**Hand-over note after the visit to a cell-culture laboratory**

They need a floor-standing CO2 incubator for plates and flasks. Their present ones get contaminated and take days to clean. Other laboratories want the same; plan on 1,000 a year. It should sit in the upper middle of the market: price is compared, but a lost culture costs more.

**Culture**
- At least 145 L, with room for 50 six-well plates (127.76 x 85.48 mm) unstacked. Shelf heights change in steps of 40 mm or less.
- Each shelf carries 10 kg, also when drawn out 250 mm.
- 37 °C, 5% CO2 and 90% humidity. Oxygen comes down from 21% to 5% within 30 minutes.
- At least 2.5 L of water in store, filled from the front without tools.
- Staff must see the cultures clearly without letting the atmosphere out.
- One failed part must not overheat the cultures.

**Cleaning**
- A dry heat cycle at 130 °C or more. With the incubator shut, outside surfaces stay below 60 °C.
- Shelves and their supports come out without tools and go in the autoclave. The rest is wiped with 70% ethanol.

**Place**
- Each stands in a row, in a space 760 mm wide, 850 mm deep (plugs and hoses included) and 1,150 mm high.
- One person rolls it out to clean the floor. At most 140 kg, water included.
- It must not tip when open with a loaded shelf drawn out 250 mm.
- It opens with one hand, under 50 N.

**Connections**
- 115 V through a cord with an IEC C13 plug, at most 9 A, because outlets are shared.
- CO2 and nitrogen at 1.4 bar, through hoses of 6.3 mm bore.
- Electrical safety to IEC 61010-1.

**Our side**
We are sheet-metal fabricators with an assembly hall. We cannot toughen glass, and our tumbler does not take large panels.

# The design

## What the brief fixes

Two demands pull against each other. In use the chamber is wet and at 37 °C; in cleaning it is dry and above 130 °C. Whatever stays inside must bear both.

I set the cycle at 145 °C. The chamber is 514 x 610 x 525 mm, or 164 L. Four shelves of 457 x 476 mm take 15 plates each, 60 in all.

## Heat, view and stacking

| Choice | Taken | Alternative, and why it loses |
|---|---|---|
| Heating | foil heaters on the chamber's walls | A water jacket 25 mm thick on five faces adds about 37 kg, which breaks the 140 kg limit, and it boils below 130 °C |
| Viewing | glass door behind a heated, insulated steel door | A window in a single door fogs: the air's dew point is about 35 °C, and even double glazing stays near 31 °C inside |
| Services | air and water below, electronics above | A 180 mm bay at the side leaves a chamber about 407 mm wide. At most 12 plates then fit between a shelf's guides, so 50 need a fifth shelf with its guides |
| Shelf supports | brackets and guides that hook in | Welded runners cannot go in the autoclave |
| Outer door's closure | magnetic gasket | A latch needs a second action and pulls at one point |

The reservoir lies below the mains parts, so a leak falls away from them. The price is that the electronics tray sits 6.5 mm above the roof's insulation. Two fans in the base draw room air in through slots at tray height.

The cabinet stands on the platform by its feet and could topple off when a castor catches on a sill, so four M10 bolts tie its base to the deck. For the jolt I take a stop from 0.5 m/s within 5 mm, with 40 kg on the shelves and a full pan: 149 kg x 0.5²/(2 x 0.005) = 3.7 kN, or 0.93 kN a bolt. Over the 33 mm between deck and foot bar that bends an M10 bolt to 0.93 kN x 33 mm/53 mm³ = 580 MPa, and the rear pair's pull adds under 30. Class 8.8 yields at 640; an M8 bolt, with 27 mm³, would pass that. This leaves 5% on an assumed jolt, and in 11 mm holes the bolts won't share it evenly, so the tie isn't shown to hold. Before release it needs a stiffer form, such as a sleeve round each bolt, sized on a measured jolt.

## Keeping 145 °C inside

Glass wool 25 mm thick covers five faces, and 20 mm fills the door. At 145 °C, with 0.05 W/m K, the loss is (1.49 x 0.05/0.025 + 0.31 x 0.05/0.020) x 125 = 469 W. The heaters give 2 x 115 + 2 x 95 + 130 + 100 + 55 = 705 W. The perimeter heater's thermostat opens at 90 °C; without its 55 W, about 180 W is left for warming up and for losses at the edges.

The chamber's front flange would heat the painted frame. It therefore stands 4 mm behind the frame on ten small standoffs. Two thin tube legs carry the rear.

A guard chip with its own probe drops a safety relay if the chamber runs over its set point. In the heat cycle a 165 °C cut-out backs it.

## Gas in, pressure out

Nitrogen passes a 1.5 mm valve orifice at sonic speed: 0.2 L/s per mm² and bar x 1.77 mm² x 2.4 bar x 0.75 = 0.64 L/s, or 38 L/min. Going from 21% to 5% oxygen takes ln(21/5) x 164/38 = 6 minutes of open valve.

That gas must leave without lifting the glass off its gasket, which I estimate happens at 0.45 kPa. The side port's plug has a 10 mm breather. The jet reaches about 13 m/s, so the pressure is 0.5 x 1.15 x 13² = 97 Pa. A 5 mm hole would give sixteen times that and lift the glass. Two gases at once come too near the limit, so the controller doses one at a time.

The gas valves and the fans all have leads of two cores. With like plugs, a swap at a repair could let gas into the room for as long as the fans run. Each plug therefore has its own series or pin count and fits only its own socket on the board. The final test still checks each gas and the fans.

A pump draws chamber air through a filter and pushes it past the sensors. When the chamber is too dry, a valve sends that air over the warmed reservoir.

## Shelves that stay put and still lift out

Guides hook into slots at 30 mm steps. Their hooks run 7 mm sideways under solid metal, then drop 1.5 mm into a seat; the brackets slide and drop onto their wall studs in the same way. A drawn shelf can lift a rear hook 1.9 mm, out of its seat; the front hook, pressed down by the load, then keeps the guide in place.

With 10 kg spread over it and drawn 250 mm, 285 mm of the shelf overhangs. With the shelf's own 2.2 kg, each side then carries 36 N x 143 mm = 5.1 N m. The 13 mm folded edge with its solid strip has a modulus of about 56 mm³, so the stress is 92 MPa; 304L yields near 200.

## Two doors

The outer door weighs about 14 kg, with its centre 309 mm from the pivots. Over a 740 mm span each pivot takes 14 x 9.81 x 309/740 = 57 N sideways, which is light work for acetal bushes. The upper pin is hollow and carries the door's leads.

A cam knob holds the glass. A quarter turn runs its ramp under a fixed steel bar and presses the pane onto the gasket.

## Pieces at 1,000 a year

This volume pays for moulds and a few draw tools, but not for press tools for every panel.

| Pieces | Material | Process | What it asks |
|---|---|---|---|
| Shell, frame, panels, outer door | steel DC01, 1.2 and 1.5 mm | punch or laser, fold, powder coat | holes clear of bends; large flats are brushed before folding, as they do not fit the tumbler |
| Deck | steel S235, 4 mm | laser, fold, powder coat | open corner reliefs |
| Chamber | stainless 304L, 1.5 mm; flange 2 mm | rolled corners, drawn back, weld, electropolish | all welds before heaters and insulation |
| Shelves, guides, brackets | 304L, 1.2 mm | punch or laser, fold, electropolish | play at the hooks |
| Water pan | 304L, 0.8 mm | deep draw | sloped walls, large radii |
| Reservoir | 304L, 1.2 mm | laser, fold, weld, passivate | laps to weld |
| Sensor bay | aluminium 5052, 1.5 mm | laser, fold | – |
| Bezel, hinge cover; cap | ABS; PP | injection mould | draft, even walls |
| Knob | phenolic | compression mould | cored grip |
| Inner gasket, port plug | silicone | compression mould | small undercuts |
| Outer door's gasket | silicone | extrude, mitre, splice | one constant section |
| Hinge plate and bracket | steel S235, 5 mm | laser, fold, ream, zinc plate | room for the reamer at the pin |
| Pins, bosses, filler neck; door bushes | 304L; acetal | turn | round shapes that part off from bar |
| Air tubes, chamber legs | 304L | saw, deburr | stock sizes |

**Bought:** the toughened pane, drilled before toughening; castors, heaters and insulation boards; pump, filters, sensors and valves; power supply, relays, touchscreen and mains inlet.

## Order of assembly

1. Clinch the castors' studs into the deck and fit the castors.
2. Weld the chamber, bond on the heaters, fit the probes and insulate.
3. Weld and coat the shell; slide frame and chamber in from the front, set the cabinet on the platform and bolt it down with threadlocker, only hand-tight, as full torque would bend the deck.
4. Slide the sensor bay and reservoir in through the front hatch.
5. Slide in the electronics drawer, connect the hoses and close hatch and rear.
6. Fit gasket, shelves and pan, then the glass door and the outer door.
7. Fit the valance, test and calibrate.

## Check against the brief

- **Volume, plates, steps:** met; 164 L, 60 plates, 30 mm, against 145 L, 50 and 40 mm.
- **10 kg a shelf:** the shelf holds at 92 MPa; the chamber wall round the studs is to be tested.
- **Climate, and 5% oxygen in 30 minutes:** to be tested; 6 minutes of open valve is calculated.
- **Contamination, cleaning time:** to be tested; the port's open breather still needs a filter that passes 38 L/min well below 0.45 kPa.
- **Water:** met; 3.1 L of the 2.5 L asked, behind a valance that pulls off by hand.
- **Clear view, overheating, IEC 61010-1:** to be tested; as only magnets hold the outer door, the heat cycle still needs a lock or a warning of hot glass.
- **130 °C cycle, outside below 60 °C:** to be tested; the heaters have power in hand, but the frame's bare sides, 51 mm from a rim at up to 90 °C, are to be worked out first.
- **Supports out without tools:** met; they lift and unhook by hand. **Autoclave and ethanol:** the materials suit; to be tested.
- **Space:** met; 686 x 743 x 1,004 mm in 760 x 850 x 1,150, which leaves 107 mm of depth for plugs and hoses.
- **Mass:** met; 126 kg with platform and 3 L of water, and a full pan adds 2 kg; 140 kg is allowed. **Rolling by one person:** to be tested, also over a sill, where cabinet and platform must not tip together.
- **Tipping:** met by estimate. About 105 kg sits 250 mm behind the front castors' parking pads (26 kg m), against 7.5 kg m from the doors and a loaded shelf.
- **Opening force:** to be tested; 35 N estimated.
- **Current:** met; with every heater on and the 150 W supply fully loaded at 85% efficiency, (705 + 150/0.85)/115 = 7.7 A; without power-factor correction in the supply, about 8 A, or 8.4 A at 10% overvoltage, under the 9 A limit.
- **Mains and gas connections:** met; C14 inlet, barbs for 6.3 mm hose. **1.4 bar:** not shown; the lines need a leak test and the disc filters a pressure rating.
- **Price:** not costed; this must be done before release.

**Trade-offs I accept, each only with the change named, which the model below still lacks and must have before release:**
- Before a dry cycle the user must empty the pan and unplug the humidity probe. Forgetting means steam from the breather or a spoilt probe, so the controller must refuse to start until both are confirmed.
- Shelves have no end stop. One pulled too far drops 10 kg on the user, so the guides need a stop just past 250 mm that is released by hand. Its form has to be worked out: the guides unhook upward and forward from seats only 1.5 mm deep, and neither a pull on the stop nor its release may free them.

design.py (build123d, millimetres) builds the pieces and their assembly, and ends with product, the parts list, where each made piece names the folder of its shop programs. Its other words: bodies: what moves as one, the first standing still; joins: how the copies of a body hold; joints: a tree, each at 0 in the pose drawn; after: joints that move first; holds_by: the pair that keeps a setting, or hand, or load; loose: taken away before the rest moves; flexible: thin and springy; stops: copies that meet at the end of a range; followers: pushed along until they touch; springs: their two ends; cables: drawn only; order: each copy with the way it comes from, and how far; show: about six seconds of the product at work; comes_out: pulls right out; tube: a soft hose that may be pinched shut; prop: only held or worked on; pushed: stays until it is moved on; bends: pressed aside as the other moves; carries: the load of its use; yearly: how many are made in a year; spec: the ratings, loads, sizes and flows of such a product; fills: oil, gas, sand, potting or vacuum in a vessel, not drawn. Part 1 of 4:

FILE: design.py
"""Direct heat CO2 incubator, 160 L, on a castor platform. The front face of the cabinet's frame is y = 0."""
from itertools import pairwise
from math import cos, radians, sin

from build123d import *


SIDES = (-1, 1)
T, THIN = 1.5, 1.2  # 16 and 18 gauge sheet
# The cut edges of the deck and the outer panels are broken 0.3 by brushing, and drawn square
PILOT, CLEAR, CLINCH = 3.3, 4.8, 6.4  # holes for 4.2 tapping screws and M5 clinch nuts

# Platform
DECK_X, DECK_FRONT, DECK_REAR, DECK_T, SKIRT = 343, -20, 653, 4, 25
DECK_HOLE_X, DECK_HOLE_Y, DECK_HOLE_D = 314, 345, 22
CASTOR_X, CASTOR_Y, CASTOR_H, CASTOR_PITCH, CASTOR_PLATE = 276, (48, 592), 82, 58, 4
DECK_Z = CASTOR_H + DECK_T
CASTOR_STUD, CASTOR_WINDOW = 20, 37
DECK_BOLT_X, DECK_BOLT_L = 215, 45  # M10, from under the deck into the cabinet's foot bars

# Cabinet
HALF, BOTTOM, TOP, SEAM, REAR, RETURN = 324, 116, 986, 80, 625.5, 65
FIT = 0.5  # play where one welded assembly slides over another
FRAME_X, SHELL_TOP = HALF + FIT, TOP - FIT
SLOT_L, SLOT_W, SLOT_PITCH, SLOT_ROW = 14.5, 3.2, 26, 6.4
VENT_Y, VENT_Z, FRAME_VENT = 95, (975, 924), (14, 962)
FLOOR, BACK = BOTTOM + 2 * T, REAR + T
FOOT_X, FOOT_Y, FOOT_BAR_L, FOOT_BAR_W, FOOT_BAR_T = 287.5, (48, 578), 636, 30, 10
FAN_X, FAN_Y, FAN_PITCH, BEARER_X = 272, 320, 71.5, 205
HATCH_W, HATCH_H, HATCH_Z = 400, 92, 173  # service opening behind the valance
SKID_W, SKID_Z, SKID_REAR = 100, FLOOR + FOOT_BAR_T, 470  # bay and reservoir slide out over the foot bar
VALANCE_TOP, VALANCE_GAP, SHOE_T = 224, 1.5, 2.5
CATCH_X, CATCH_Z, CATCH_BALL, CATCH_BORE, FINGER_X, FINGER_Y, FINGER_SLOT = 308, 146, 6.4, 6, 200, -51, (90, 25)

# Rear
PANEL_Z, LOWER_PANEL_Z, LIP, SOCKET_Z = 907, 350, 12, 944
JACK_X, INLET_X, BREAKER_X, SPARE_X, SWITCH_X = (141.5, 173.5, 205.5), -100, -149.5, -169, -201
JACK, INLET, SWITCH, INLET_PITCH = (14.5, 19), (31, 23), (25, 30), 40
GAS_PITCH = 63.5
GAS_X = [-35 + k * GAS_PITCH for k in range(3)]  # CO2, N2, air
TAB_X, RAIL_TAB_X, RAIL_SCREW_Z, COVER_SCREW_X = 117.5, 286.5, (922.5, 938.5), 234.5
GRILLE_Z, GRILLE_PITCH, GRILLE_ROW, BAFFLE_X, BAFFLE_PITCH = 366, 7.6, 6.6, -3.5, 122
# In each pole of the bought rocker switch a sprung plunger slides across a see-saw blade and tips it
THROW, BLADE_TILT, POLE_X, STEM_D, STEM_L, SPRING_SEAT = 23, 10, 6, 7, 13, -1.5
BLADE_DEPTH, BLADE_ARM, BLADE_W, BLADE_T, BLADE_BEAD, EAR_Y, EAR_H = 18.5, 10.5, 7, 0.8, 1.2, 4.85, 8
CLICK_D, CLICK_WIRE, CLICK_COILS, CLICK_FREE, CLICK_FITTED, CLICK_STROKE, CLICK_RATE = 3, 0.35, 10, 11.5, 8, 1.5, 0.82
NOSE_REACH = (BLADE_DEPTH * cos(radians(BLADE_TILT)) - BLADE_T - CLICK_D / 2) / cos(radians(THROW / 2 + BLADE_TILT))

# Outer door
DOOR_FRONT, DOOR_BACK, DOOR_BOTTOM, DOOR_TOP = -72, -10, 232, 984
MID = (DOOR_BOTTOM + DOOR_TOP) / 2
PIVOT_X, PIVOT_Y, HINGE_T = 309, -25, 5
HINGE_SPAN, HINGE_HEEL = (PIVOT_X - 58, PIVOT_X + 12), 165  # the lower bracket and its backing
COVER_X, COVER_Y, COVER_W, COVER_L, COVER_H, COVER_LIFT, COVER_WALL = 296, -5, 52, 108, 15, 3, 2
BEZEL_Z, BEZEL_W, BEZEL_H, BEZEL_EDGE, BEZEL_RISE, BEZEL_WALL = 804, 318, 178, 8, 18, 2.5
OVERLAY, OVERLAY_UP, OVERLAY_T, SCREEN = (171, 130), 3, 0.5, (120, 89)
BADGE_X, BADGE_Z, BADGE_W, BADGE_H = -226, 925, 132, 50
LINER_X, LINER_Z, LINER_Y, DOOR_LIP, DOOR_BOARD, DOOR_FOIL = 297, 349, -48, 25, 20, 500
STUD_FLANGE, HARNESS_D = 1, 13
SPACER_L = LINER_Y - DOOR_FRONT - 2 * THIN - STUD_FLANGE
PIN_D, PIN_SEAT, PIN_L, PIN_BORE, BUSH_D, BUSH_L, BUSH_FLANGE = 15, 13, 14, 10, 18, 12, 1.5
DOOR_SWING, GLASS_SWING = 119, 115
# Magnetic gasket: a barbed dart, thin bellows and a pocket with 0.5 of skin over the magnet
MAGNET_Z = 6.9
SEAL_OUTLINE = [(0, -6), (1, -6), (2.8, -1.3), (2, -1.3), (2, 0), (18, 0), (18, 1), (15, 1), (17.5, 3.5), (15, 6), (15, 10.4),
                (3, 10.4), (3, 6), (0.5, 3.5), (3, 1), (0, 1)]
SEAL_HOLES = [[(3.8, 1), (14.2, 1), (16.7, 3.5), (14.2, 6), (3.8, 6), (1.3, 3.5)], [(4, MAGNET_Z), (14, MAGNET_Z), (14, MAGNET_Z + 3), (4, MAGNET_Z + 3)]]

# Chamber
ROOM_W, ROOM_H, ROOM_D, ROOM_R, COVE, BACK_PAN, MOUTH = 514, 610, 525, 35, 12, 20, -6
WALL_X, WALL_Z, ROOM_BACK = ROOM_W / 2 + T, ROOM_H / 2 + T, MOUTH + ROOM_D
FLANGE_W, FLANGE_H, FLANGE_T, FOIL, BOARD, BOARD_FRONT = 590, 700, 2, 1, 25, 9
FOIL_D, FOIL_EDGE, RIM_FOIL = 490, 2, (6, 16)  # the foils cover each flat up to its corners; the rim's lies behind the inner gasket
BREAK, BREAK_POST = 4, 7.1  # standoffs keep an air gap between the hot flange and the frame
HANGER_Y, HANGER_T, STUD_FOOT, STUD_FOOT_T = 170, 3, 27, 3
LEAD_X, LEAD_Y, LEAD_Z, LEAD_D = -180, 440, 780, 26  # where the heaters' leads pass the insulation
LAG_X, LAG_Z, LAG_Y = WALL_X + FOIL, WALL_Z + FOIL, ROOM_BACK + T + FOIL  # inner faces of the insulation
LEG_X, LEG_Y, LEG_D, LEG_H = 213, 480, 16, FOIL + BOARD + 2
ROOM_Y, PORT_Y, PORT_Z, PORT_D, PORT_L, PORT_HOLE, PLUG_L = 260, 300, 835, 40, 64, 52, 32
TUBE_D, TUBE_END, INTAKE_Z, INTAKE_L, OUTLET_Z, OUTLET_L = 8, 565, 888, 465, 335, 62
PROBE_X, PROBE_Z, BOSS_D, BOSS_SEAT, BOSS_L = (-170, 170, 70, -70), 850, 22, 18, 12
# Inner gasket: a channel over the mouth's edge and a lip, drawn free, that the glass bends back by 2.3
GASKET = [(-2, -2), (0.25, -2), (0.25, 6), (1.25, 6), (1.25, 0), (4, 0), (4, 7), (10.4, 11), (9.5, 12.3), (2.6, 8), (-2, 8)]

# Shelves and pan
SHELF_W, SHELF_D, SHELF_H, SHELF_HOLE, SHELF_PITCH = 457, 476, 13, 8, 28
BRACKET_W, BRACKET_D, BRACKET_SPAN, STUD_SPAN = 46, 22, 420, 500
LOCK_RUN, LOCK_DROP, KEYHOLE = 7, 1.5, 10
NOTCH_PITCH, NOTCH_W, NOTCH_H, HOOK, GUIDE_H, GUIDE_GAP = 30, 2.4, 15, 6, 18, 3
NOTCHES = [374 + k * NOTCH_PITCH for k in range(16)]
LEVELS = NOTCHES[1::4]
PAN_W, PAN_D, PAN_H, PAN_T, PAN_RIM, PAN_Y = 254, 305, 38, 0.8, 13, 160

# Glass door
GLASS_W, GLASS_H, GLASS_T, GLASS_R, GLASS_Y, GLASS_PIVOT = 548, 640, 5, 5, -10, 272
GLASS_MID, GLASS_FRONT = GLASS_Y - GLASS_T / 2, GLASS_Y - GLASS_T
PAD, CLAMP_L, CLAMP_W, CLAMP_H, CLAMP_GRIP, CLAMP_JAW, CLAMP_PIN = 1, 26, 15, 20, 12, 3, 8
CLAMP_SLOT = GLASS_T + 3 * PAD
LUG_T, LUG_PIN, LUG_PITCH, LUG_SCREW, PIVOT_WASHER = 2.5, 17, 30, 12, 0.8
KNOB_X, KNOB_H, KNOB_R, KNOB_COVE, CAM_REACH, CAM_H, POST_D, POST_FLANGE = -240, 20, 32, 2, 51, 5, 10, 4
PAD_D, PAD_BORE, PAD_FREE, PAD_SET = 24, 6, 1.5, 1.25
KNOB_Y, POST_L = GLASS_FRONT - PAD_SET - POST_FLANGE, KNOB_H + 0.6
KEEPER_X, KEEPER_T, KEEPER_SPAN, KEEPER_ROD, KEEPER_BEND = -284, 2, 72, 6, 9
KEEPER_RISE = CAM_H + KEEPER_ROD / 2 - KNOB_Y

# Air loop, gas and water
BARB, HOSE_D, HOSE_BORE, HOSE_BEND, LINK = 12, 10, 6.3, 16, 26
BAY_LEFT, BAY_RIGHT, BAY_FRONT, BAY_REAR, BAY_TOP = -190, -10, 80, SKID_REAR, 216
LOOP_Z, UNIT_W, HEPA_D, HEPA_L, HEPA_X, UNIT_Y = 170, 60, 62, 120, -152, 135
ENTRY_X, ENTRY_Z, SLEEVE_D = -140, 200, 22
LOOP_X, BRANCH_Z = BAY_RIGHT - T - UNIT_W / 2, LOOP_Z + 19
PUMP_L, DISC_L, CO2_L, O2_L, DIVERTER_L = UNITS = 60, 12, 50, 30, 36
PUMP_Y, DISC_Y, CO2_Y, O2_Y, DIVERTER_Y = (UNIT_Y + sum(UNITS[:k]) + k * LINK for k in range(5))
# The filler stands on a low step in front of the frame: water shows at its foot at 3.1 L, and runs over its rim 12 below the air stubs
TANK_X, TANK_W, TANK_FRONT, TANK_RISER, TANK_REAR, TANK_STEP, TANK_TOP = 100, 160, -62, 1, SKID_REAR - STUD_FLANGE, 169, 216
DRAIN_Y, DRAIN_D, DRAIN_SEAT, DRAIN_L = -45, 18, 14, 5
STUB_Z, STUB_PITCH, STUB_L = 206, 80, 20
NECK_Y, NECK_D, NECK_PITCH, NECK_H, NECK_BORE, NECK_ROOT, NECK_THREAD = -32, 32, 4, 22, 21, 26, 14  # the maker's own 60 degree thread, on neck and cap alike
CAP_D, CAP_H, CAP_WALL, CAP_SEAL, CAP_SEAL_D = 39, 19, 3, 2, NECK_D + 0.1
RISER_Y, CROSS_Z, CROSS, GAS_DISC_Y, VALVE_Y, VALVE_H = 596, 270, 6, 578, 500, 20
VALVE_W, FEED_X, FEED_Y, AIR_X, TEE_X, TEE_Y = 31.5, -80, 576, 137, -110, 100
COUPLING_Z, COUPLING_L = 820, 24
ORIFICE, BREATHER = 1.5, 10  # the port's plug lets out what an open gas valve lets in, so that the glass stays on its gasket

# Electronics drawer
TRAY_X, TRAY_Z, TRAY_FRONT, TRAY_WINDOW = 256, 947, 290, 530
TRAY_TOP = TRAY_Z + THIN
PCB_W, PCB_D, PCB_T, PCB_Y, PCB_Z = 150, 90, 1.6, 365, TRAY_Z + 8
PCB_HOLES = [(x, y) for x in (-70, 0, 70) for y in (-40, 40)]
SOCKETS = {"relays": (-56, 38), "probes": (-37, 38), "bay": (-16, 38), "valve 1": (13, 38), "valve 2": (24, 38), "valve 3": (35, 38),
           "fans": (46, 38), "power": (58, 38), "alarm": (57, -38), "display": (38, -38), "door": (15, -38), "data": (-16, -38), "loop": (-56, -38),
           "guard": (-43, -38), "level": (-30, -38)}
PLUGS = {"power": "+IN GND", "relays": "H3_N H2_N H1_N +12V", "probes": "+5V GND T1 T2 RH_OUT", "bay": "CO2_OUT O2_OUT GND +12V PUMP_N RH_N",
         "valve 1": "+12V CO2_N", "valve 2": "+12V N2_N", "valve 3": "+12V - AIR_N", "fans": "+12V - - FAN_N", "display": "RX0 TX0 GND +12V",
         "door": "DOOR GND", "alarm": "ALARM_NC ALARM_COM ALARM_NO -", "data": "BUS_A BUS_B GND", "loop": "+LOOP LOOP",
         "guard": "+12V SAFE_N WARM_N", "level": "+5V GND LEVEL"}
# JST series and pitch: no two plugs share both a series and a pin count, so each fits only its own socket
SERIES = {**dict.fromkeys(PLUGS, ("XH", 2.5)), "power": ("VH", 3.96), **dict.fromkeys(("door", "level", "display"), ("PH", 2)),
          **dict.fromkeys(("loop", "data", "alarm"), ("XA", 2.5)), **dict.fromkeys(("valve 2", "valve 3", "fans"), ("PA", 2))}
SUPPLY_X, SUPPLY_Y, SUPPLY_PITCH, SUPPLY_STRIP = 195, 380, 78, 74
RELAY_X, RELAY_H, POWER_RELAY_H, HARNESS_Z, HARNESS_Y = -185, 22, 19, 976, 568

# Turns that point a piece's z axis, and the places that pieces share
UP, DOWN, FORE, AFT, LEFT, RIGHT = (0, 0, 0), (0, 180, 0), (90, 0, 0), (-90, 0, 180), (0, -90, 0), (0, 90, 0)
STAND = (Align.CENTER, Align.CENTER, Align.MIN)


def at(x, y, z, turn=UP):
    return Location((x, y, z), turn)


def pair(x, y, z, turn=UP):
    return [at(-x, y, z, LEFT if turn == RIGHT else turn), at(x, y, z, turn)]


def along(places, z, turn=UP):
    return [place * at(0, 0, z, turn) for place in places]


def each(places, pattern):
    return [place * spot for place in places for spot in pattern]


CASTORS = pair(CASTOR_X, CASTOR_Y[0], 0) + pair(CASTOR_X, CASTOR_Y[1], 0, (0, 0, 180))
CASTOR_HOLES = along(PolarLocations(CASTOR_PITCH / 2 ** 0.5, 4, 45), CASTOR_H - CASTOR_PLATE, (0, 0, 30))
FEET = [place for y in FOOT_Y for place in pair(FOOT_X, y, DECK_Z)]
DECK_BOLTS = [place for y in FOOT_Y for place in pair(DECK_BOLT_X, y, CASTOR_H, DOWN)]
FOOT_NUTS = pair(FOOT_X, FOOT_Y[0], BOTTOM, DOWN) + pair(FOOT_X, FOOT_Y[1], BOTTOM + T, DOWN)
FANS, FAN_HOLES = pair(FAN_X, FAN_Y, FLOOR), along(GridLocations(FAN_PITCH, FAN_PITCH, 2, 2), -T, DOWN)
SIDE_SCREWS = [place for z in RAIL_SCREW_Z for place in pair(FRAME_X, 27, z, RIGHT)]
SHOES, SHOE_HOLES = pair(280, 14, BOTTOM - SHOE_T), pair(14, 0, 0, DOWN)
SILL_SCREWS = each(SHOES, SHOE_HOLES)
RAIL_SCREWS = [place for z in RAIL_SCREW_Z for place in pair(RAIL_TAB_X, BACK, z, AFT)]
PANEL_SCREWS = pair(315, BACK, 946, AFT) + pair(TAB_X, BACK, 975, AFT) + pair(COVER_SCREW_X, BACK, 916, AFT) + RAIL_SCREWS
LOWER_SCREWS = pair(292, BACK, 340, AFT) + pair(292, BACK, 150, AFT) + pair(COVER_SCREW_X, BACK, 297, AFT)
BAFFLE_SCREWS = [at(BAFFLE_X + s * BAFFLE_PITCH / 2, REAR, GRILLE_Z + 1.5, AFT) for s in SIDES]
REAR_PLUG = at(121.5, REAR, 617, AFT)
JACKS, GAS_INLETS = ([at(x, BACK, SOCKET_Z, AFT) for x in row] for row in (JACK_X, GAS_X))
MAINS, BREAKER, SPARE, POWER = (at(x, BACK, SOCKET_Z, AFT) for x in (INLET_X, BREAKER_X, SPARE_X, SWITCH_X))
INLET_HOLES = pair(INLET_PITCH / 2, 0, 0)
STEMS, BLADES = pair(POLE_X, 0, 0, (180 - THROW / 2, 0, 0)), pair(POLE_X, 0, -BLADE_DEPTH, (BLADE_TILT, 0, 0))
CLICK_SPRINGS, CLICK_PLUNGERS = (each([POWER], along(STEMS, SPRING_SEAT + z)) for z in (0, CLICK_FITTED))
HINGE_SCREWS, BLANK_SCREWS = ([at(x, y, z) for y in (17, 39)] for x, z in ((290, TOP + HINGE_T), (-290, TOP + T)))
BRACKET_SCREWS = [at(x, 0, 211, FORE) for x in (266, 288, 310)]
HARNESS_HOLE, COVER_PEGS = at(306, 28, TOP), [at(-13, y, 0) for y in (-35, 5)]
BUSHES = [at(PIVOT_X, PIVOT_Y, DOOR_BOTTOM), at(PIVOT_X, PIVOT_Y, DOOR_TOP, (180, 0, 0))]
PINS = [at(PIVOT_X, PIVOT_Y, DOOR_BOTTOM - BUSH_FLANGE), at(PIVOT_X, PIVOT_Y, TOP, DOWN)]
DOOR_PLUG, CATCHES = at(-PIVOT_X, PIVOT_Y, DOOR_TOP), pair(CATCH_X, 0, CATCH_Z, AFT)
BEZEL = at(0, DOOR_FRONT, BEZEL_Z, FORE)
BEZEL_BOSSES, SCREEN_BOSSES = list(GridLocations(220, 130, 2, 2)), along(GridLocations(148, 96, 2, 2), 8)
LINER_SCREWS = [place for s in SIDES for place in pair(270, LINER_Y, MID + s * 290, AFT)]
PORT, PROBES = at(ROOM_W / 2, PORT_Y, PORT_Z, RIGHT), [at(x, ROOM_BACK + T, PROBE_Z, AFT) for x in PROBE_X]
PORT_RING = at(HALF, PORT_Y, PORT_Z, RIGHT)
TUBES = [at(0, ROOM_BACK, z, AFT) for z in (INTAKE_Z, OUTLET_Z)]
BRACKETS = [at(s * ROOM_W / 2, ROOM_Y - LOCK_RUN + e * BRACKET_SPAN / 2, MID, (0, 0, 90 + 90 * s)) for s in SIDES for e in SIDES]
STUDS = [at(0, 0, s * STUD_SPAN / 2, RIGHT) for s in SIDES]
GUIDES = [at(s * (ROOM_W / 2 - BRACKET_D), ROOM_Y, z, (0, 0, 90 + 90 * s)) for s in SIDES for z in LEVELS]
SHELF_Z = [z - GUIDE_H / 2 + THIN + SHELF_H for z in LEVELS]
CLAMPS = [at(GLASS_PIVOT - CLAMP_PIN, GLASS_MID, MID + s * GLASS_H / 2, turn) for s, turn in ((-1, DOWN), (1, UP))]
SET_SCREWS = pair(6, -GLASS_T / 2 - 2 * PAD - 5, -CLAMP_GRIP / 2, FORE)
PIVOTS = [at(GLASS_PIVOT, GLASS_MID, MID + s * (GLASS_H / 2 + CLAMP_H - CLAMP_GRIP), turn) for s, turn in ((-1, DOWN), (1, UP))]
LUGS = [Pos(-LUG_PIN, -GLASS_MID) * place * Pos(Z=PIVOT_WASHER + play) for place, play in zip(PIVOTS, (0, 0.5))]
LUG_HOLES = pair(LUG_PITCH / 2, -LUG_T, LUG_SCREW, FORE)
LUG_SCREWS = each(LUGS, LUG_HOLES)
SPARE_SCREWS = [at(-p.position.X, 0, p.position.Z, FORE) for p in LUG_SCREWS]
KEEPER_SCREWS = [at(KEEPER_X, -KEEPER_T, MID + s * 49, FORE) for s in SIDES]
FLANGE_POSTS = [at(p.position.X, T + BREAK + FLANGE_T, p.position.Z, FORE) for p in SPARE_SCREWS + KEEPER_SCREWS + LUG_SCREWS]
DOOR_SWITCH = at(-266, 0, MID + 312, FORE)
KNOB, SAMPLE_PORT = at(KNOB_X, KNOB_Y, MID, FORE), at(0, GLASS_FRONT, MID, FORE)
SKIDS, SKID_HOLES = [at(x, SKID_REAR, 0) for x in ((BAY_LEFT + BAY_RIGHT) / 2, TANK_X)], pair(22, T, SKID_Z + 14, AFT)
BAY_SCREWS, TANK_NUTS = (each([skid], SKID_HOLES) for skid in SKIDS)
BAY_BUSHES, HATCH_SCREWS = [at(x, BAY_REAR, ENTRY_Z, AFT) for x in (-100, -66)], pair(HATCH_W / 2 + 12, -T, HATCH_Z, FORE)
BAY_COVER_SCREWS = [at(x, BAY_FRONT - T, SKID_Z + 12, FORE) for x in (BAY_LEFT + 25, BAY_RIGHT - 25)]
UNIT_HOLES = [at(UNIT_W / 2 + T, 15, s * 12, RIGHT) for s in SIDES]
UNIT_SCREWS = each([at(LOOP_X, y, LOOP_Z) for y in (PUMP_Y, CO2_Y, O2_Y, DIVERTER_Y)], UNIT_HOLES)
CLIP_SCREW = at(BAY_LEFT, UNIT_Y + HEPA_L / 2, LOOP_Z, LEFT)
STUBS = [at(TANK_X + s * STUB_PITCH / 2, TANK_REAR - 3, STUB_Z, AFT) for s in SIDES]
NECK, DRAIN, LEVEL = at(TANK_X, NECK_Y, TANK_STEP), at(TANK_X, DRAIN_Y, SKID_Z, DOWN), at(TANK_X + 55, TANK_REAR, SKID_Z + 16, AFT)
VALVE_Z = TRAY_TOP + VALVE_H / 2
VALVES, VALVE_HOLES = [at(x, VALVE_Y, VALVE_Z) for x in GAS_X], pair(11, 7, -VALVE_H / 2 - THIN, DOWN)
SUPPLY, SUPPLY_HOLES = at(SUPPLY_X, SUPPLY_Y, TRAY_TOP), [at(0, s * SUPPLY_PITCH / 2, -THIN, DOWN) for s in SIDES]
RELAYS, TERMINALS, RELAY_HOLES = [at(RELAY_X, y, TRAY_TOP) for y in (320, 375, 430)], at(RELAY_X, 495, TRAY_TOP), pair(24, 0, 3)
SAFETY, WARMER = POWER_RELAYS = [at(RELAY_X + 70, y, TRAY_TOP) for y in (320, 375)]
RELAY_SCREWS = each([*RELAYS, *POWER_RELAYS, TERMINALS], RELAY_HOLES)
STANDOFFS, EARTH = [at(x, PCB_Y + y, TRAY_Z) for x, y in PCB_HOLES], at(-95, 505, TRAY_Z)
BASE_EARTH, FRAME_EARTH, CHAMBER_EARTH = at(-240, 500, BOTTOM + T), at(-240, 0, HATCH_Z, AFT), at(-225, ROOM_BACK + T, LEAD_Z, AFT)
COVER_EARTH, LOWER_EARTH = at(-225, REAR - THIN, 420, FORE), at(-225, REAR, 200, FORE)
LINER_EARTH, DOOR_EARTH = at(170, LINER_Y, MID + LINER_Z - 14, FORE), at(190, DOOR_FRONT + THIN, MID + LINER_Z - 14, AFT)
DOOR_RUN_Z, TIE_RISE = DOOR_TOP - 21, TOP - T - HARNESS_Z
TIES = [at(HARNESS_HOLE.position.X, 55, TOP - T, DOWN), at(230, DOOR_FRONT + THIN, DOOR_RUN_Z, AFT) * Rot(Z=90)]


# Features
def block(x0, x1, y0, y1, z0, z1, mode=Mode.ADD):
    with Locations(((x0 + x1) / 2, (y0 + y1) / 2, (z0 + z1) / 2)):
        Box(abs(x1 - x0), abs(y1 - y0), abs(z1 - z0), mode=mode)


def rod(d, z0, z1, places=(Location(),), mode=Mode.ADD):
    with Locations(*along(places, z0)):
        Cylinder(d / 2, z1 - z0, align=STAND, mode=mode)


def holes(places, d, reach=6):
    rod(d, -reach, reach, places, Mode.SUBTRACT)


def turned(points, places=(Location(),), mode=Mode.ADD):
    """Revolves an outline of (radius, z)."""
    with BuildSketch(Plane.XZ) as outline:
        Polygon(*points, align=None)
    body = revolve(outline.sketch, Axis.Z, mode=Mode.PRIVATE)
    with Locations(*places):
        add(body, mode=mode)


def fold(axis, points, t, start, end, r=None):
    """Sheet with square bends, from start to end along axis. The points follow one face, with the metal on their left."""
    plane, way = {"x": (Plane.YZ, (1, 0, 0)), "y": (Plane.XZ, (0, 1, 0)), "z": (Plane.XY, (0, 0, 1))}[axis]
    face, r = [Vector(p) for p in points], r or t
    left = [Vector(a.Y - b.Y, b.X - a.X).normalized() * t for a, b in pairwise(face)]
    back = [p + a + b for p, a, b in zip(face, [Vector(), *left], [*left, Vector()])]
    with BuildSketch(plane) as section:
        Polygon(*face, *back[::-1], align=None)
        for p, q, (a, b) in zip(face[1:], back[1:], pairwise(left)):
            for corner, radius in zip((q, p) if a.cross(b).Z > 0 else (p, q), (r, r + t)):
                fillet(section.vertices().sort_by_distance(corner)[0], radius)
    extrude(Pos(Vector(way) * start) * section.sketch, end - start, dir=way)


def box_pan(x, z0, z1, front, back, t, lip=0):
    """A face with four flanges folded back and closed corners; lip turns the side flanges in again."""
    path, edge = [(-x, back), (-x, front), (x, front), (x, back)], back - 2 * t if lip else back
    fold("z", [(lip - x, back), *path, (x - lip, back)] if lip else path, t, z0 + 2 * t, z1 - 2 * t)
    fold("x", [(edge, z1), (front, z1), (front, z0), (edge, z0)], t, 2 * t - x, x - 2 * t)
    for s, z in ((-1, z0), (1, z1)):
        block(s * x, s * (x - t), front + 2 * t, edge, z0, z1)
        block(t + 0.2 - x, x - t - 0.2, front + 2 * t, edge, z, z - s * t)


def vents(y, z, columns, rows, keep_off=()):
    """A staggered field of slots through the side walls."""
    spots = [(y + (k + row % 2 / 2) * SLOT_PITCH, z - row * SLOT_ROW) for row in range(rows) for k in range(columns - row % 2)]
    with BuildSketch(Plane.YZ) as slots:
        with Locations(*[(u, v) for u, v in spots if all(abs(u - p.position.Y) + abs(v - p.position.Z) > 8 for p in keep_off)]):
            SlotOverall(SLOT_L, SLOT_W)
    extrude(slots.sketch, FRAME_X, both=True, mode=Mode.SUBTRACT)


def room_outline(grow, y0, y1, mode=Mode.ADD):
    """The chamber's rounded section, grown all round."""
    with BuildSketch(at(0, y1, MID, FORE)) as outline:
        RectangleRounded(ROOM_W + 2 * grow, ROOM_H + 2 * grow, ROOM_R + grow)
    return extrude(outline.sketch, y1 - y0, mode=mode)


def barbs(places):
    """Barbs for hose of 6.3 bore."""
    turned([(2, -1), (3.3, -1), (3.3, 6), (3.75, 6), (3, BARB), (2, BARB)], places)


# Platform
def make_deck():  # the corner reliefs stay open
    t = DECK_T
    with BuildPart() as deck:
        fold("y", [(DECK_X, DECK_Z - SKIRT), (DECK_X, DECK_Z), (-DECK_X, DECK_Z), (-DECK_X, DECK_Z - SKIRT)], t, DECK_FRONT + 2 * t, DECK_REAR - 2 * t)
        fold("x", [(DECK_REAR - t, DECK_Z + SKIRT), (DECK_REAR - t, DECK_Z), (DECK_FRONT, DECK_Z), (DECK_FRONT, DECK_Z - SKIRT)], t, 2 * t - DECK_X, DECK_X - 2 * t)
        block(-DECK_X, DECK_X, DECK_FRONT, DECK_FRONT + t, DECK_Z - SKIRT, DECK_Z - 2 * t)
        block(-DECK_X, DECK_X, DECK_REAR - t, DECK_REAR, DECK_Z + t, DECK_Z + SKIRT)
        fillet(deck.edges().filter_by(Axis.Y).group_by(Axis.Z)[-1], 6)
        holes(each(CASTORS, CASTOR_HOLES), 8, 10)
        holes(pair(DECK_HOLE_X, DECK_HOLE_Y, DECK_Z), DECK_HOLE_D)
        holes(DECK_BOLTS, 11)
    return deck.part


AXLE = [at(0, 52, 27, RIGHT)]  # the wheel is lifted clear by the pad


def make_castor():
    with BuildPart() as castor:
        turned([(6, 22), (25, 22), (25, 16), (29, 16), (33, 26), (34, 40), (34, 66), (28, 70), (28, 79), (0, 79), (0, 62), (6, 62)])
        block(-19, 19, 26, 62, 18, 62)
        fillet(castor.edges().filter_by(Axis.X).group_by(Axis.Y)[-1], 8)
        rod(53, -13, 13, AXLE, Mode.SUBTRACT)
        rod(8, -19, 19, AXLE)
        block(-16, 16, -40, 16, CASTOR_WINDOW, CASTOR_WINDOW + 7, Mode.SUBTRACT)  # window for the thumb wheel
        with BuildSketch(Plane.XY.offset(CASTOR_H)):
            RectangleRounded(73, 73, 6)
        extrude(amount=-CASTOR_PLATE)
        holes(CASTOR_HOLES, 8.8, CASTOR_PLATE)
    return castor.part


def make_castor_pad():
    with BuildPart() as pad:
        rod(48, 0, 20)
        fillet(pad.edges().sort_by(Axis.Z)[0], 3)
        rod(12, 20, 62)
        rod(31, CASTOR_WINDOW + 1, CASTOR_WINDOW + 6)
    return pad.part


def make_ring(outer, bore, length):
    with BuildPart() as ring:
        rod(outer, 0, length)
        if bore:
            Hole(bore / 2)
    return ring.part


# Cabinet
def make_base():
    with BuildPart() as base:
        x = HALF - T
        fold("y", [(-x, FLOOR + 20), (-x, BOTTOM + T), (x, BOTTOM + T), (x, FLOOR + 20)], T, 5, REAR - 2 * T)
        holes(FOOT_NUTS, 11)
        holes(SILL_SCREWS, PILOT)
        holes(DECK_BOLTS, 11, 40)
        holes([BASE_EARTH], 4)
        holes(each(FANS, FAN_HOLES), 5.5)
        holes(each(FANS, GridLocations(9.5, 9.5, 7, 7)), 6)
    return base.part


def make_foot_bar():
    with BuildPart() as bar:
        Box(FOOT_BAR_L, FOOT_BAR_W, FOOT_BAR_T, align=STAND)
        holes(pair(FOOT_X, 0, 0) + pair(DECK_BOLT_X, 0, 0), 10, FOOT_BAR_T)
    return bar.part


def make_foot():
    with BuildPart() as foot:
        turned([(0, 0), (16, 0), (16, 5), (8, 9), (5, 9), (5, 50), (0, 50)])
        with BuildSketch(Plane.XY.offset(9)):
            RegularPolygon(7, 6, major_radius=False)
        extrude(amount=6)
    return foot.part


def make_deck_bolt():
    with BuildPart() as bolt:
        with BuildSketch():
            RegularPolygon(8, 6, major_radius=False)
        extrude(amount=6.4)
        rod(10, -DECK_BOLT_L, 0)
    return bolt.part


def make_fan():
    with BuildPart() as fan:
        with BuildSketch():
            RectangleRounded(80, 80, 4)
            Circle(38, mode=Mode.SUBTRACT)
            Circle(16)
        extrude(amount=25)
        with PolarLocations(27, 4):
            Box(24, 4, 3, align=STAND)
        with Locations((0, 0, 14)), PolarLocations(25, 7):
            Box(21, 20, 1.2, rotation=(40, 0, 0))
        holes(FAN_HOLES, 4.3, 30)
    return fan.part


def make_bearer():  # carries the chamber from one foot bar to the other
    height, reach = MID - WALL_Z - LEG_H - FLOOR, (FOOT_Y[1] - FOOT_Y[0] - FOOT_BAR_W) / 2
    with BuildPart() as bearer:
        fold("y", [(20, height), (0, height), (0, 0), (20, 0)], T, -reach, reach)
    return bearer.part


def make_skid():  # bay or reservoir rides on its two edges and is fixed to its rear tab
    x = SKID_W / 2
    with BuildPart() as skid:
        fold("y", [(-x, SKID_Z), (-x, FLOOR), (x, FLOOR), (x, SKID_Z)], T, FOOT_Y[0] + FOOT_BAR_W / 2 + 5 - SKID_REAR, -2 * T)
        fold("x", [(-20, FLOOR), (T, FLOOR), (T, SKID_Z + 24)], T, -35, 35)
        holes(SKID_HOLES, CLEAR)
    return skid.part


def make_side():
    with BuildPart() as side:
        fold("y", [(HALF, BOTTOM), (HALF, SHELL_TOP), (HALF - RETURN, SHELL_TOP)], T, SEAM + 0.5, REAR - 2 * T)
        fold("z", [(HALF, SEAM + 0.5), (HALF, REAR), (HALF - RETURN, REAR)], T, BOTTOM, SHELL_TOP - 2 * T)
        block(HALF - RETURN, HALF - 2 * T, REAR - 2 * T, REAR, SHELL_TOP - T, SHELL_TOP)
        for z in VENT_Z:
            vents(VENT_Y, z, 18, 5)
        holes(PANEL_SCREWS + LOWER_SCREWS, PILOT)
        holes(RAIL_SCREWS, CLEAR)
    return side.part


def make_left_side():
    return make_side().mirror(Plane.YZ)


def make_right_side():
    blank = make_side()
    with BuildPart() as side:
        add(blank)
        holes([PORT_RING], PORT_HOLE)
    return side.part


def make_top():
    x = HALF - RETURN + 18
    with BuildPart() as top:
        block(-x, x, SEAM - 12, REAR - 2 * T - 1, SHELL_TOP - 2 * T, SHELL_TOP - T)
        for s in SIDES:  # tabs for the electronics panel
            fold("x", [(REAR, SHELL_TOP - 17), (REAR, SHELL_TOP - T), (REAR - 20, SHELL_TOP - T)], T, s * TAB_X - 8, s * TAB_X + 8)
        holes(PANEL_SCREWS, PILOT)
    return top.part


def make_right_rail():  # the drawer's runner, which also ties the frame to the body
    x, y, low = HALF - T, REAR - T, RAIL_SCREW_Z[0] - 8
    with BuildPart() as rail:
        fold("y", [(x, TRAY_Z - 19), (x, TRAY_Z), (TRAY_X - 20, TRAY_Z)], T, 14, y - 12)
        block(x - T, x, 14, 40, low, TRAY_Z - 10)
        fold("x", [(y, low), (y, TRAY_Z), (y - 20, TRAY_Z)], T, RAIL_TAB_X - 12, RAIL_TAB_X + 12)
        holes(SIDE_SCREWS + RAIL_SCREWS, PILOT)
    return rail.part


def make_left_rail():
    return make_right_rail().mirror(Plane.YZ)


def make_frame():
    with BuildPart() as frame:
        box_pan(FRAME_X, BOTTOM, TOP, 0, SEAM, T)
        vents(*FRAME_VENT, 3, 6, SIDE_SCREWS)
        room_outline(2 * T, 0, T, Mode.SUBTRACT)
        with BuildSketch(at(0, T, HATCH_Z, FORE)):
            RectangleRounded(HATCH_W, HATCH_H, 4)
        extrude(amount=T, mode=Mode.SUBTRACT)
        holes(SIDE_SCREWS + SILL_SCREWS + LUG_SCREWS + SPARE_SCREWS + KEEPER_SCREWS, CLEAR)
        holes(HINGE_SCREWS + BLANK_SCREWS + HATCH_SCREWS, CLINCH, 8)
        holes(BRACKET_SCREWS, 5.5)
        holes(DECK_BOLTS, 11, 40)
        holes(FOOT_NUTS, 11)
        holes([DOOR_SWITCH, *CATCHES], 10)
        holes([HARNESS_HOLE], HARNESS_D)
        holes([FRAME_EARTH], 4)
    return frame.part


def make_service_panel():  # shuts the hatch round the reservoir's filler
    x, nose = HATCH_W / 2 + 22, TANK_W / 2 + 1
    with BuildPart() as panel:
        block(-x, x, -T, 0, FLOOR + 2, VALANCE_TOP - 2)
        fillet(panel.edges().filter_by(Axis.Y), 4)
        block(TANK_X - nose, TANK_X + nose, -T, 0, FLOOR, TANK_STEP + 2, Mode.SUBTRACT)
        holes(HATCH_SCREWS, 5.5)
    return panel.part


def make_rear_cover():
    x, y = HALF - RETURN - 0.8, REAR - 14
    with BuildPart() as cover:
        fold("z", [(x, y), (x, REAR), (-x, REAR), (-x, y)], THIN, 285, PANEL_Z + 16)
        holes([at((k - 5.75 - row % 2 / 2) * GRILLE_PITCH, REAR, GRILLE_Z + (1.5 - row) * GRILLE_ROW, AFT) for row in range(4) for k in range(13)], 6)
        holes([REAR_PLUG], 25)
        holes(BAFFLE_SCREWS, 3.3)
        holes(PANEL_SCREWS + LOWER_SCREWS, PILOT)
    return cover.part


def make_baffle():  # keeps wires and probes from the grille
    x = BAFFLE_PITCH / 2
    with BuildPart() as baffle:
        fold("z", [(x + 7, 0), (x - 8, 0), (x - 8, -12), (8 - x, -12), (8 - x, 0), (-x - 7, 0)], THIN, -18, 18)
        holes(pair(x, 0, 0, AFT), 2.3)
    return baffle.part


def make_lower_panel():
    with BuildPart() as panel:
        fold("x", [(BACK + LIP, LOWER_PANEL_Z), (REAR, LOWER_PANEL_Z), (REAR, BOTTOM)], T, 4 - HALF, HALF - 4)
        fillet(panel.edges().filter_by(Axis.Z).group_by(Axis.Y)[-1], 5)
        holes(LOWER_SCREWS, CLEAR)
    return panel.part


def make_valance():
    y = -VALANCE_GAP
    with BuildPart() as valance:
        box_pan(HALF, BOTTOM, VALANCE_TOP, DOOR_FRONT, y + 1, THIN)
        block(-HALF, HALF, y - 4, 0, CATCH_Z - 17, CATCH_Z + 17, Mode.SUBTRACT)  # reliefs and tabs for the ball studs
        fold("z", [(CATCH_X - 10, y), (HALF, y), (HALF, y - 20)][::-1], THIN, CATCH_Z - 15, CATCH_Z + 15)
        fold("z", [(10 - CATCH_X, y), (-HALF, y), (-HALF, y - 20)], THIN, CATCH_Z - 15, CATCH_Z + 15)
        holes(CATCHES, 4.3)
        with BuildSketch(*pair(FINGER_X, FINGER_Y, BOTTOM)):  # fingers hook in from below
            RectangleRounded(*FINGER_SLOT, 8)
        extrude(amount=THIN, mode=Mode.SUBTRACT)
        block(HINGE_SPAN[0] - 2, HALF - THIN, -14, 0, VALANCE_TOP - THIN, VALANCE_TOP, Mode.SUBTRACT)  # clears the hinge
    return valance.part


def make_valance_shoe():
    with BuildPart() as shoe:
        block(-25, 25, DOOR_FRONT - SHOES[0].position.Y, 10, 0, SHOE_T)
        fillet(shoe.edges().filter_by(Axis.Z), 3)
        holes(SHOE_HOLES, CLEAR)
    return shoe.part


def make_ball_stud():
    neck, ball = CATCH_BORE / 2, CATCH_BALL / 2
    with BuildPart() as stud:
        turned([(0, -8), (2, -8), (2, -1.5), (neck, -1.5), (neck, 3), (ball, 3.5), (ball, 6), (2, 8.5), (0, 8.5)])
    return stud.part


def make_grommet():
    with BuildPart() as grommet:
        turned([(CATCH_BORE / 2, -1.5), (7, -1.5), (7, 0), (5, 0), (5, T), (7, T), (7, 3), (CATCH_BORE / 2, 3)])
    return grommet.part


def make_plug(head, hole, t, bore=0, wall=1.2, rise=1.5):
    r = hole / 2
    with BuildPart() as plug:
        turned([(bore / 2, rise), (head / 2 - 1, rise), (head / 2, 0), (r, 0), (r, -t), (r + 0.4, -t), (r - 0.4, -t - 3),
                (r - wall, -t - 3), (r - wall, 0), (bore / 2, 0)])
    return plug.part


def make_cable_clamp():
    with BuildPart() as clamp:
        Box(11, 20, 2, align=STAND)
        Box(11, 5, TIE_RISE + 5, align=STAND)
        holes([at(0, 0, TIE_RISE, AFT)], 6.5)
    return clamp.part


# Outer door
def make_door():
    with BuildPart() as door:
        box_pan(HALF, DOOR_BOTTOM, DOOR_TOP, DOOR_FRONT, DOOR_BACK, THIN, DOOR_LIP)
        holes([*BUSHES, DOOR_PLUG], BUSH_D)
        holes(each([BEZEL], BEZEL_BOSSES), 3.4)
        holes([BEZEL], 16)  # for the display's lead
    return door.part


def make_door_angle():  # carries the gasket along the top and the bottom
    x = HALF - DOOR_LIP - 0.3
    with BuildPart() as angle:
        fold("x", [(-20, THIN), (0, THIN), (0, DOOR_LIP)], THIN, 55 - PIVOT_X, PIVOT_X - 55)
        block(-x, x, -THIN, 0, 3 * THIN, DOOR_LIP)
    return angle.part


def make_pivot_plate():
    with BuildPart() as plate:
        block(-50, 12, -12, 12, 0, 3)
        Hole(BUSH_D / 2)
    return plate.part


def make_door_bush():
    with BuildPart() as bush:
        rod(BUSH_D + 0.08, 0, BUSH_L)
        chamfer(bush.edges().sort_by(Axis.Z)[-1], 0.5)
        rod(22, -BUSH_FLANGE, 0)
        Hole(PIN_D / 2)
    return bush.part


def make_hinge_pin():  # hollow, for the door's harness
    with BuildPart() as pin:
        rod(PIN_D - 0.2, 0, PIN_L)
        rod(PIN_SEAT + 0.04, -HINGE_T, 0)
        chamfer(pin.edges().sort_by(Axis.Z)[0], 0.3)
        Hole(PIN_BORE / 2)
    return pin.part


def make_hinge_plate():
    with BuildPart() as plate:
        with BuildSketch(at(COVER_X, COVER_Y, TOP)):
            RectangleRounded(COVER_W - 5, COVER_L - 5, 3)
        extrude(amount=HINGE_T)
        holes(PINS, PIN_SEAT)
        holes(HINGE_SCREWS, 5.5)
        holes([HARNESS_HOLE], HARNESS_D + 3)
        holes(each([at(COVER_X, COVER_Y, TOP)], COVER_PEGS), 3)
    return plate.part


def make_hinge_bracket():
    z = DOOR_BOTTOM - BUSH_FLANGE
    with BuildPart() as bracket:
        fold("x", [(0, HINGE_HEEL), (0, z), (PIVOT_Y - 15, z)], HINGE_T, *HINGE_SPAN)
        fillet(bracket.edges().filter_by(Axis.Z).group_by(Axis.Y)[0], 6)
        holes(PINS, PIN_SEAT)
        holes(BRACKET_SCREWS, 6)  # wide enough to set the door's height
    return bracket.part


def make_hinge_backing():  # spreads the lower hinge's pull in the frame
    with BuildPart() as backing:
        block(*HINGE_SPAN, T, T + HINGE_T, HINGE_HEEL, DOOR_BOTTOM)
        holes(BRACKET_SCREWS, 5, 8)
    return backing.part


def make_hinge_cover():
    seat = HINGE_T - COVER_LIFT
    with BuildPart() as cover:
        with BuildSketch():
            RectangleRounded(COVER_W, COVER_L, 5)
        extrude(amount=COVER_H, taper=2)
        fillet(cover.edges().group_by(Axis.Z)[-1], 2.5)
        with BuildSketch():
            RectangleRounded(COVER_W - 2 * COVER_WALL, COVER_L - 2 * COVER_WALL, 3)
        extrude(amount=COVER_H - COVER_WALL, taper=2, mode=Mode.SUBTRACT)
        fillet(cover.edges(Select.LAST).group_by(Axis.Z)[-1], COVER_WALL / 2)
        turned([(0, -2.5), (1.2, -2.5), (1.55, -2), (1.55, seat), (1.95, seat), (2.15, COVER_H - 1), (0, COVER_H - 1)], COVER_PEGS)  # push-in pegs
        fillet(cover.edges(Select.NEW), COVER_WALL / 4)
    return cover.part


def make_hinge_blank():
    with BuildPart() as blank:
        with BuildSketch(at(-291, 32, TOP)):
            RectangleRounded(46, 56, 3)
        extrude(amount=T)
        holes(BLANK_SCREWS, 5.5)
    return blank.part


def make_door_liner():
    with BuildPart() as liner:
        box_pan(LINER_X, MID - LINER_Z, MID + LINER_Z, LINER_Y - THIN, DOOR_BACK, THIN)
        holes(LINER_SCREWS, CLEAR)
        holes([LINER_EARTH], 4)
    return liner.part


def make_door_insulation():
    y = LINER_Y - THIN - FOIL
    with BuildPart() as board:
        block(-LINER_X, LINER_X, y - DOOR_BOARD, y, MID - LINER_Z, MID + LINER_Z)
        holes(LINER_SCREWS + each([BEZEL], BEZEL_BOSSES), 20, 30)
        block(-10, 10, y - DOOR_BOARD, y, BEZEL_Z - 12, DOOR_TOP, Mode.SUBTRACT)  # way for the display's lead
        block(LINER_EARTH.position.X - 15, DOOR_EARTH.position.X + 25, y - DOOR_BOARD, y, MID + LINER_Z - 28, DOOR_TOP, Mode.SUBTRACT)
    return board.part


def make_seal(half):
    """One mitred side of the magnetic gasket, along x; y points outward and z to the cabinet"""
    with BuildPart() as seal:
        with BuildSketch(Plane.YZ):
            Polygon(*SEAL_OUTLINE, align=None)
            for hole in SEAL_HOLES:
                Polygon(*hole, align=None, mode=Mode.SUBTRACT)
        extrude(amount=half + 20, both=True)
        for s in SIDES:
            split(bisect_by=Plane((s * half, 0, 0), z_dir=(-s, 1, 0)))
    return seal.part


def make_long_seal():
    return make_seal(LINER_Z)


def make_short_seal():
    return make_seal(LINER_X)


def make_slab(length, width, height):
    with BuildPart() as slab:
        Box(length, width, height, align=STAND)
    return slab.part


def bezel_form(inset):
    """A flat crown that curves down to both ends, with sloping top and bottom."""
    x, y, edge, rise = BEZEL_W / 2 - inset, BEZEL_H / 2 - inset, BEZEL_EDGE - inset, BEZEL_RISE - inset
    with BuildPart() as form:
        with BuildSketch(Plane.XZ):
            with BuildLine():
                Line((0, rise), (90, rise))
                TangentArc((90, rise), (x - 1, edge), tangent=(1, 0))
                Polyline((x - 1, edge), (x, 0), (0, 0))
                mirror(about=Plane.YZ)
            make_face()
        extrude(amount=y + 1, both=True)
        side = [(y, 0), (y - 0.2, edge - 0.5 + inset / 2), (y - 15 + 0.9 * inset, rise + 0.5)]
        with BuildSketch(Plane.YZ):
            Polygon(*side, *[(-u, v) for u, v in side[::-1]], align=None)
        extrude(amount=x + 1, both=True, mode=Mode.INTERSECT)
        if inset:  # the inside corners are rounded
            fillet(form.edges() - form.edges().group_by(Axis.Z)[0], inset / 2)
    return form.part


def make_bezel():
    outside, inside, roof = bezel_form(0), bezel_form(BEZEL_WALL), BEZEL_RISE - BEZEL_WALL
    with BuildPart() as bezel:
        add(outside)
        add(inside, mode=Mode.SUBTRACT)
        with BuildSketch(at(0, OVERLAY_UP, BEZEL_RISE)):
            RectangleRounded(OVERLAY[0] + 1, OVERLAY[1] + 1, 2.5)
        extrude(amount=-OVERLAY_T, mode=Mode.SUBTRACT)
        Box(SCREEN[0] + 4, SCREEN[1] + 4, 2 * BEZEL_RISE, mode=Mode.SUBTRACT)
        for places, h in ((BEZEL_BOSSES, roof), (SCREEN_BOSSES, roof - 7.5)):  # screw bosses
            turned([(1.18, 0), (2.9, 0), (3.15, h), (0, h), (0, h - 0.8), (1.05, h - 0.8)], places)
            fillet(bezel.edges(Select.NEW), BEZEL_WALL / 4)
    return bezel.part


def make_overlay():
    with BuildPart() as overlay:
        with BuildSketch():
            with Locations((0, OVERLAY_UP)):
                RectangleRounded(*OVERLAY, 2)
            RectangleRounded(*SCREEN, 1, mode=Mode.SUBTRACT)
        extrude(amount=OVERLAY_T)
    return overlay.part


def make_screen():
    with BuildPart() as screen:
        block(-79, 79, -53, 53, 6.4, 8)
        block(-30, 30, -20, 20, 2, 6.4)
        with Locations((0, 0, 8)):
            Box(SCREEN[0] + 2, SCREEN[1] + 2, BEZEL_RISE - OVERLAY_T - 8.2, align=STAND)
        holes(SCREEN_BOSSES, 3.2)
    return screen.part

def make_badge():
    with BuildPart() as badge:
        with BuildSketch():
            Ellipse(BADGE_W / 2, BADGE_H / 2)
        extrude(amount=2)
    return badge.part


# Chamber
def make_chamber_floor():
    with BuildPart() as half:
        fold("y", [(-WALL_X, MID), (-WALL_X, MID - WALL_Z), (WALL_X, MID - WALL_Z), (WALL_X, MID)], T, MOUTH, ROOM_BACK - BACK_PAN, ROOM_R)
    return half.part


def make_chamber_roof():
    with BuildPart() as half:
        fold("y", [(WALL_X, MID), (WALL_X, MID + WALL_Z), (-WALL_X, MID + WALL_Z), (-WALL_X, MID)], T, MOUTH, ROOM_BACK - BACK_PAN, ROOM_R)
        holes([PORT], PORT_D + 0.2)
    return half.part


def back_form(grow, depth=BACK_PAN):
    with BuildPart() as form:
        room_outline(grow, ROOM_BACK - depth, ROOM_BACK + grow)
        fillet(form.edges().group_by(Axis.Y)[-1], COVE + grow)
    return form.part


def make_chamber_back():
    outside, inside = back_form(T), back_form(0)
    with BuildPart() as back:
        add(outside)
        add(inside, mode=Mode.SUBTRACT)
        holes(TUBES, TUBE_D + 0.1)
        holes(PROBES, BOSS_SEAT + 0.1)
    return back.part


def make_chamber_flange():
    with BuildPart() as flange:
        with BuildSketch(at(0, T + BREAK, MID, FORE)):
            RectangleRounded(FLANGE_W, FLANGE_H, 8)
        extrude(amount=-FLANGE_T)
        room_outline(T + FIT, 0, BOARD_FRONT, Mode.SUBTRACT)
        for s in SIDES:  # two lands centre it where floor and roof can spring
            block(-80, 80, T + BREAK, T + BREAK + FLANGE_T, MID + s * WALL_Z, MID + s * (WALL_Z + 2 * FIT))
        holes(FLANGE_POSTS, BREAK_POST)
        holes([DOOR_SWITCH], 14, BOARD_FRONT)
    return flange.part


def make_probe_boss():
    with BuildPart() as boss:
        rod(BOSS_D, 0, BOSS_L)
        rod(BOSS_SEAT, -T, 0)
        Hole(6)  # M12 x 1
    return boss.part


def make_probe(tip):
    with BuildPart() as probe:
        rod(tip, -30, -12)
        rod(12, -12, 24)
        with BuildSketch():
            RegularPolygon(8.5, 6, major_radius=False)
        extrude(amount=20)
    return probe.part


def make_probe_socket():
    body = make_probe(10.5)
    with BuildPart() as socket:
        add(body)
        rod(8, -30, -20, mode=Mode.SUBTRACT)
    return socket.part


def make_humidity_probe():  # unplugs inside the chamber before a dry heat cycle
    with BuildPart() as probe:
        rod(12, -95, -30)
        rod(8, -30, -21)
    return probe.part


def make_tube_hanger():
    with BuildPart() as hanger:
        block(-10, 10, HANGER_Y, HANGER_Y + HANGER_T, INTAKE_Z - 10, MID + ROOM_H / 2)
        fillet(hanger.edges().filter_by(Axis.Y).group_by(Axis.Z)[0], 8)
        holes([at(0, HANGER_Y, INTAKE_Z, AFT)], TUBE_D + 0.6)
    return hanger.part


def make_intake_tube():
    return make_ring(TUBE_D, TUBE_D - 2, INTAKE_L)


def make_return_tube():
    return make_ring(TUBE_D, TUBE_D - 2, OUTLET_L)


def make_chamber_leg():  # a thin tube, which leads little heat to the bearer
    return make_ring(LEG_D, LEG_D - 2 * T, LEG_H)


def make_port_tube():
    return make_ring(PORT_D, PORT_D - 2 * T, PORT_L)


def make_port_plug():
    r = PORT_D / 2 - T
    with BuildPart() as plug:  # a hollow taper with a breather hole
        turned([(BREATHER / 2, PLUG_L), (r - 0.3, PLUG_L), (r + 1.7, 0), (r - 3.5, 0), (r - 5, PLUG_L - 4), (BREATHER / 2, PLUG_L - 4)])
    return plug.part


def make_port_ring():  # its sleeve grips the tube and carries the port through the cabinet's wall
    r, bore = PORT_HOLE / 2, PORT_D / 2
    with BuildPart() as ring:
        turned([(bore, 1.5), (r + 4, 1.5), (r + 5, 0), (r, 0), (r, -T), (r + 0.8, -T), (bore + 2, -6), (bore + 2, -12), (bore, -12)])
    return ring.part


def make_wall_heater():
    with BuildPart() as heater:
        Box(ROOM_H - 2 * (ROOM_R + FOIL_EDGE), FOIL_D, FOIL, align=STAND)
        holes([at(MID - PORT_Z, PORT_Y - ROOM_Y, 0)], PORT_D + 8)
    return heater.part


def make_flat_heater():
    with BuildPart() as heater:
        Box(ROOM_W - 2 * (ROOM_R + FOIL_EDGE), FOIL_D, FOIL, align=STAND)
        holes(pair(LEG_X, LEG_Y - ROOM_Y, 0), LEG_D + 8)
    return heater.part


def make_back_heater():
    with BuildPart() as heater:
        room_outline(-COVE - FOIL_EDGE, LAG_Y - FOIL, LAG_Y)
        holes([*PROBES, *TUBES, CHAMBER_EARTH], BOSS_D + 6)
    return heater.part


def make_rim_heater():
    with BuildPart() as heater:
        room_outline(RIM_FOIL[1], T, T + FOIL)
        room_outline(RIM_FOIL[0], T, T + FOIL, Mode.SUBTRACT)
    return heater.part


def switch_notch(z0, z1):
    block(-HALF, DOOR_SWITCH.position.X + 12, 0, 32, z0, z1, Mode.SUBTRACT)


def make_flat_insulation():
    with BuildPart() as board:
        block(-LAG_X - BOARD, LAG_X + BOARD, BOARD_FRONT, LAG_Y, 0, BOARD)
        holes([at(LEAD_X, LEAD_Y, 0), *pair(LEG_X, LEG_Y, 0)], LEAD_D, 40)
        switch_notch(0, BOARD)
    return board.part


def make_left_insulation():
    with BuildPart() as board:
        block(-LAG_X - BOARD, -LAG_X, BOARD_FRONT, LAG_Y, MID - LAG_Z, MID + LAG_Z)
        holes([at(-LAG_X, LEAD_Y, MID, LEFT)], LEAD_D, 40)
        switch_notch(MID + LAG_Z - 8, TOP)
    return board.part
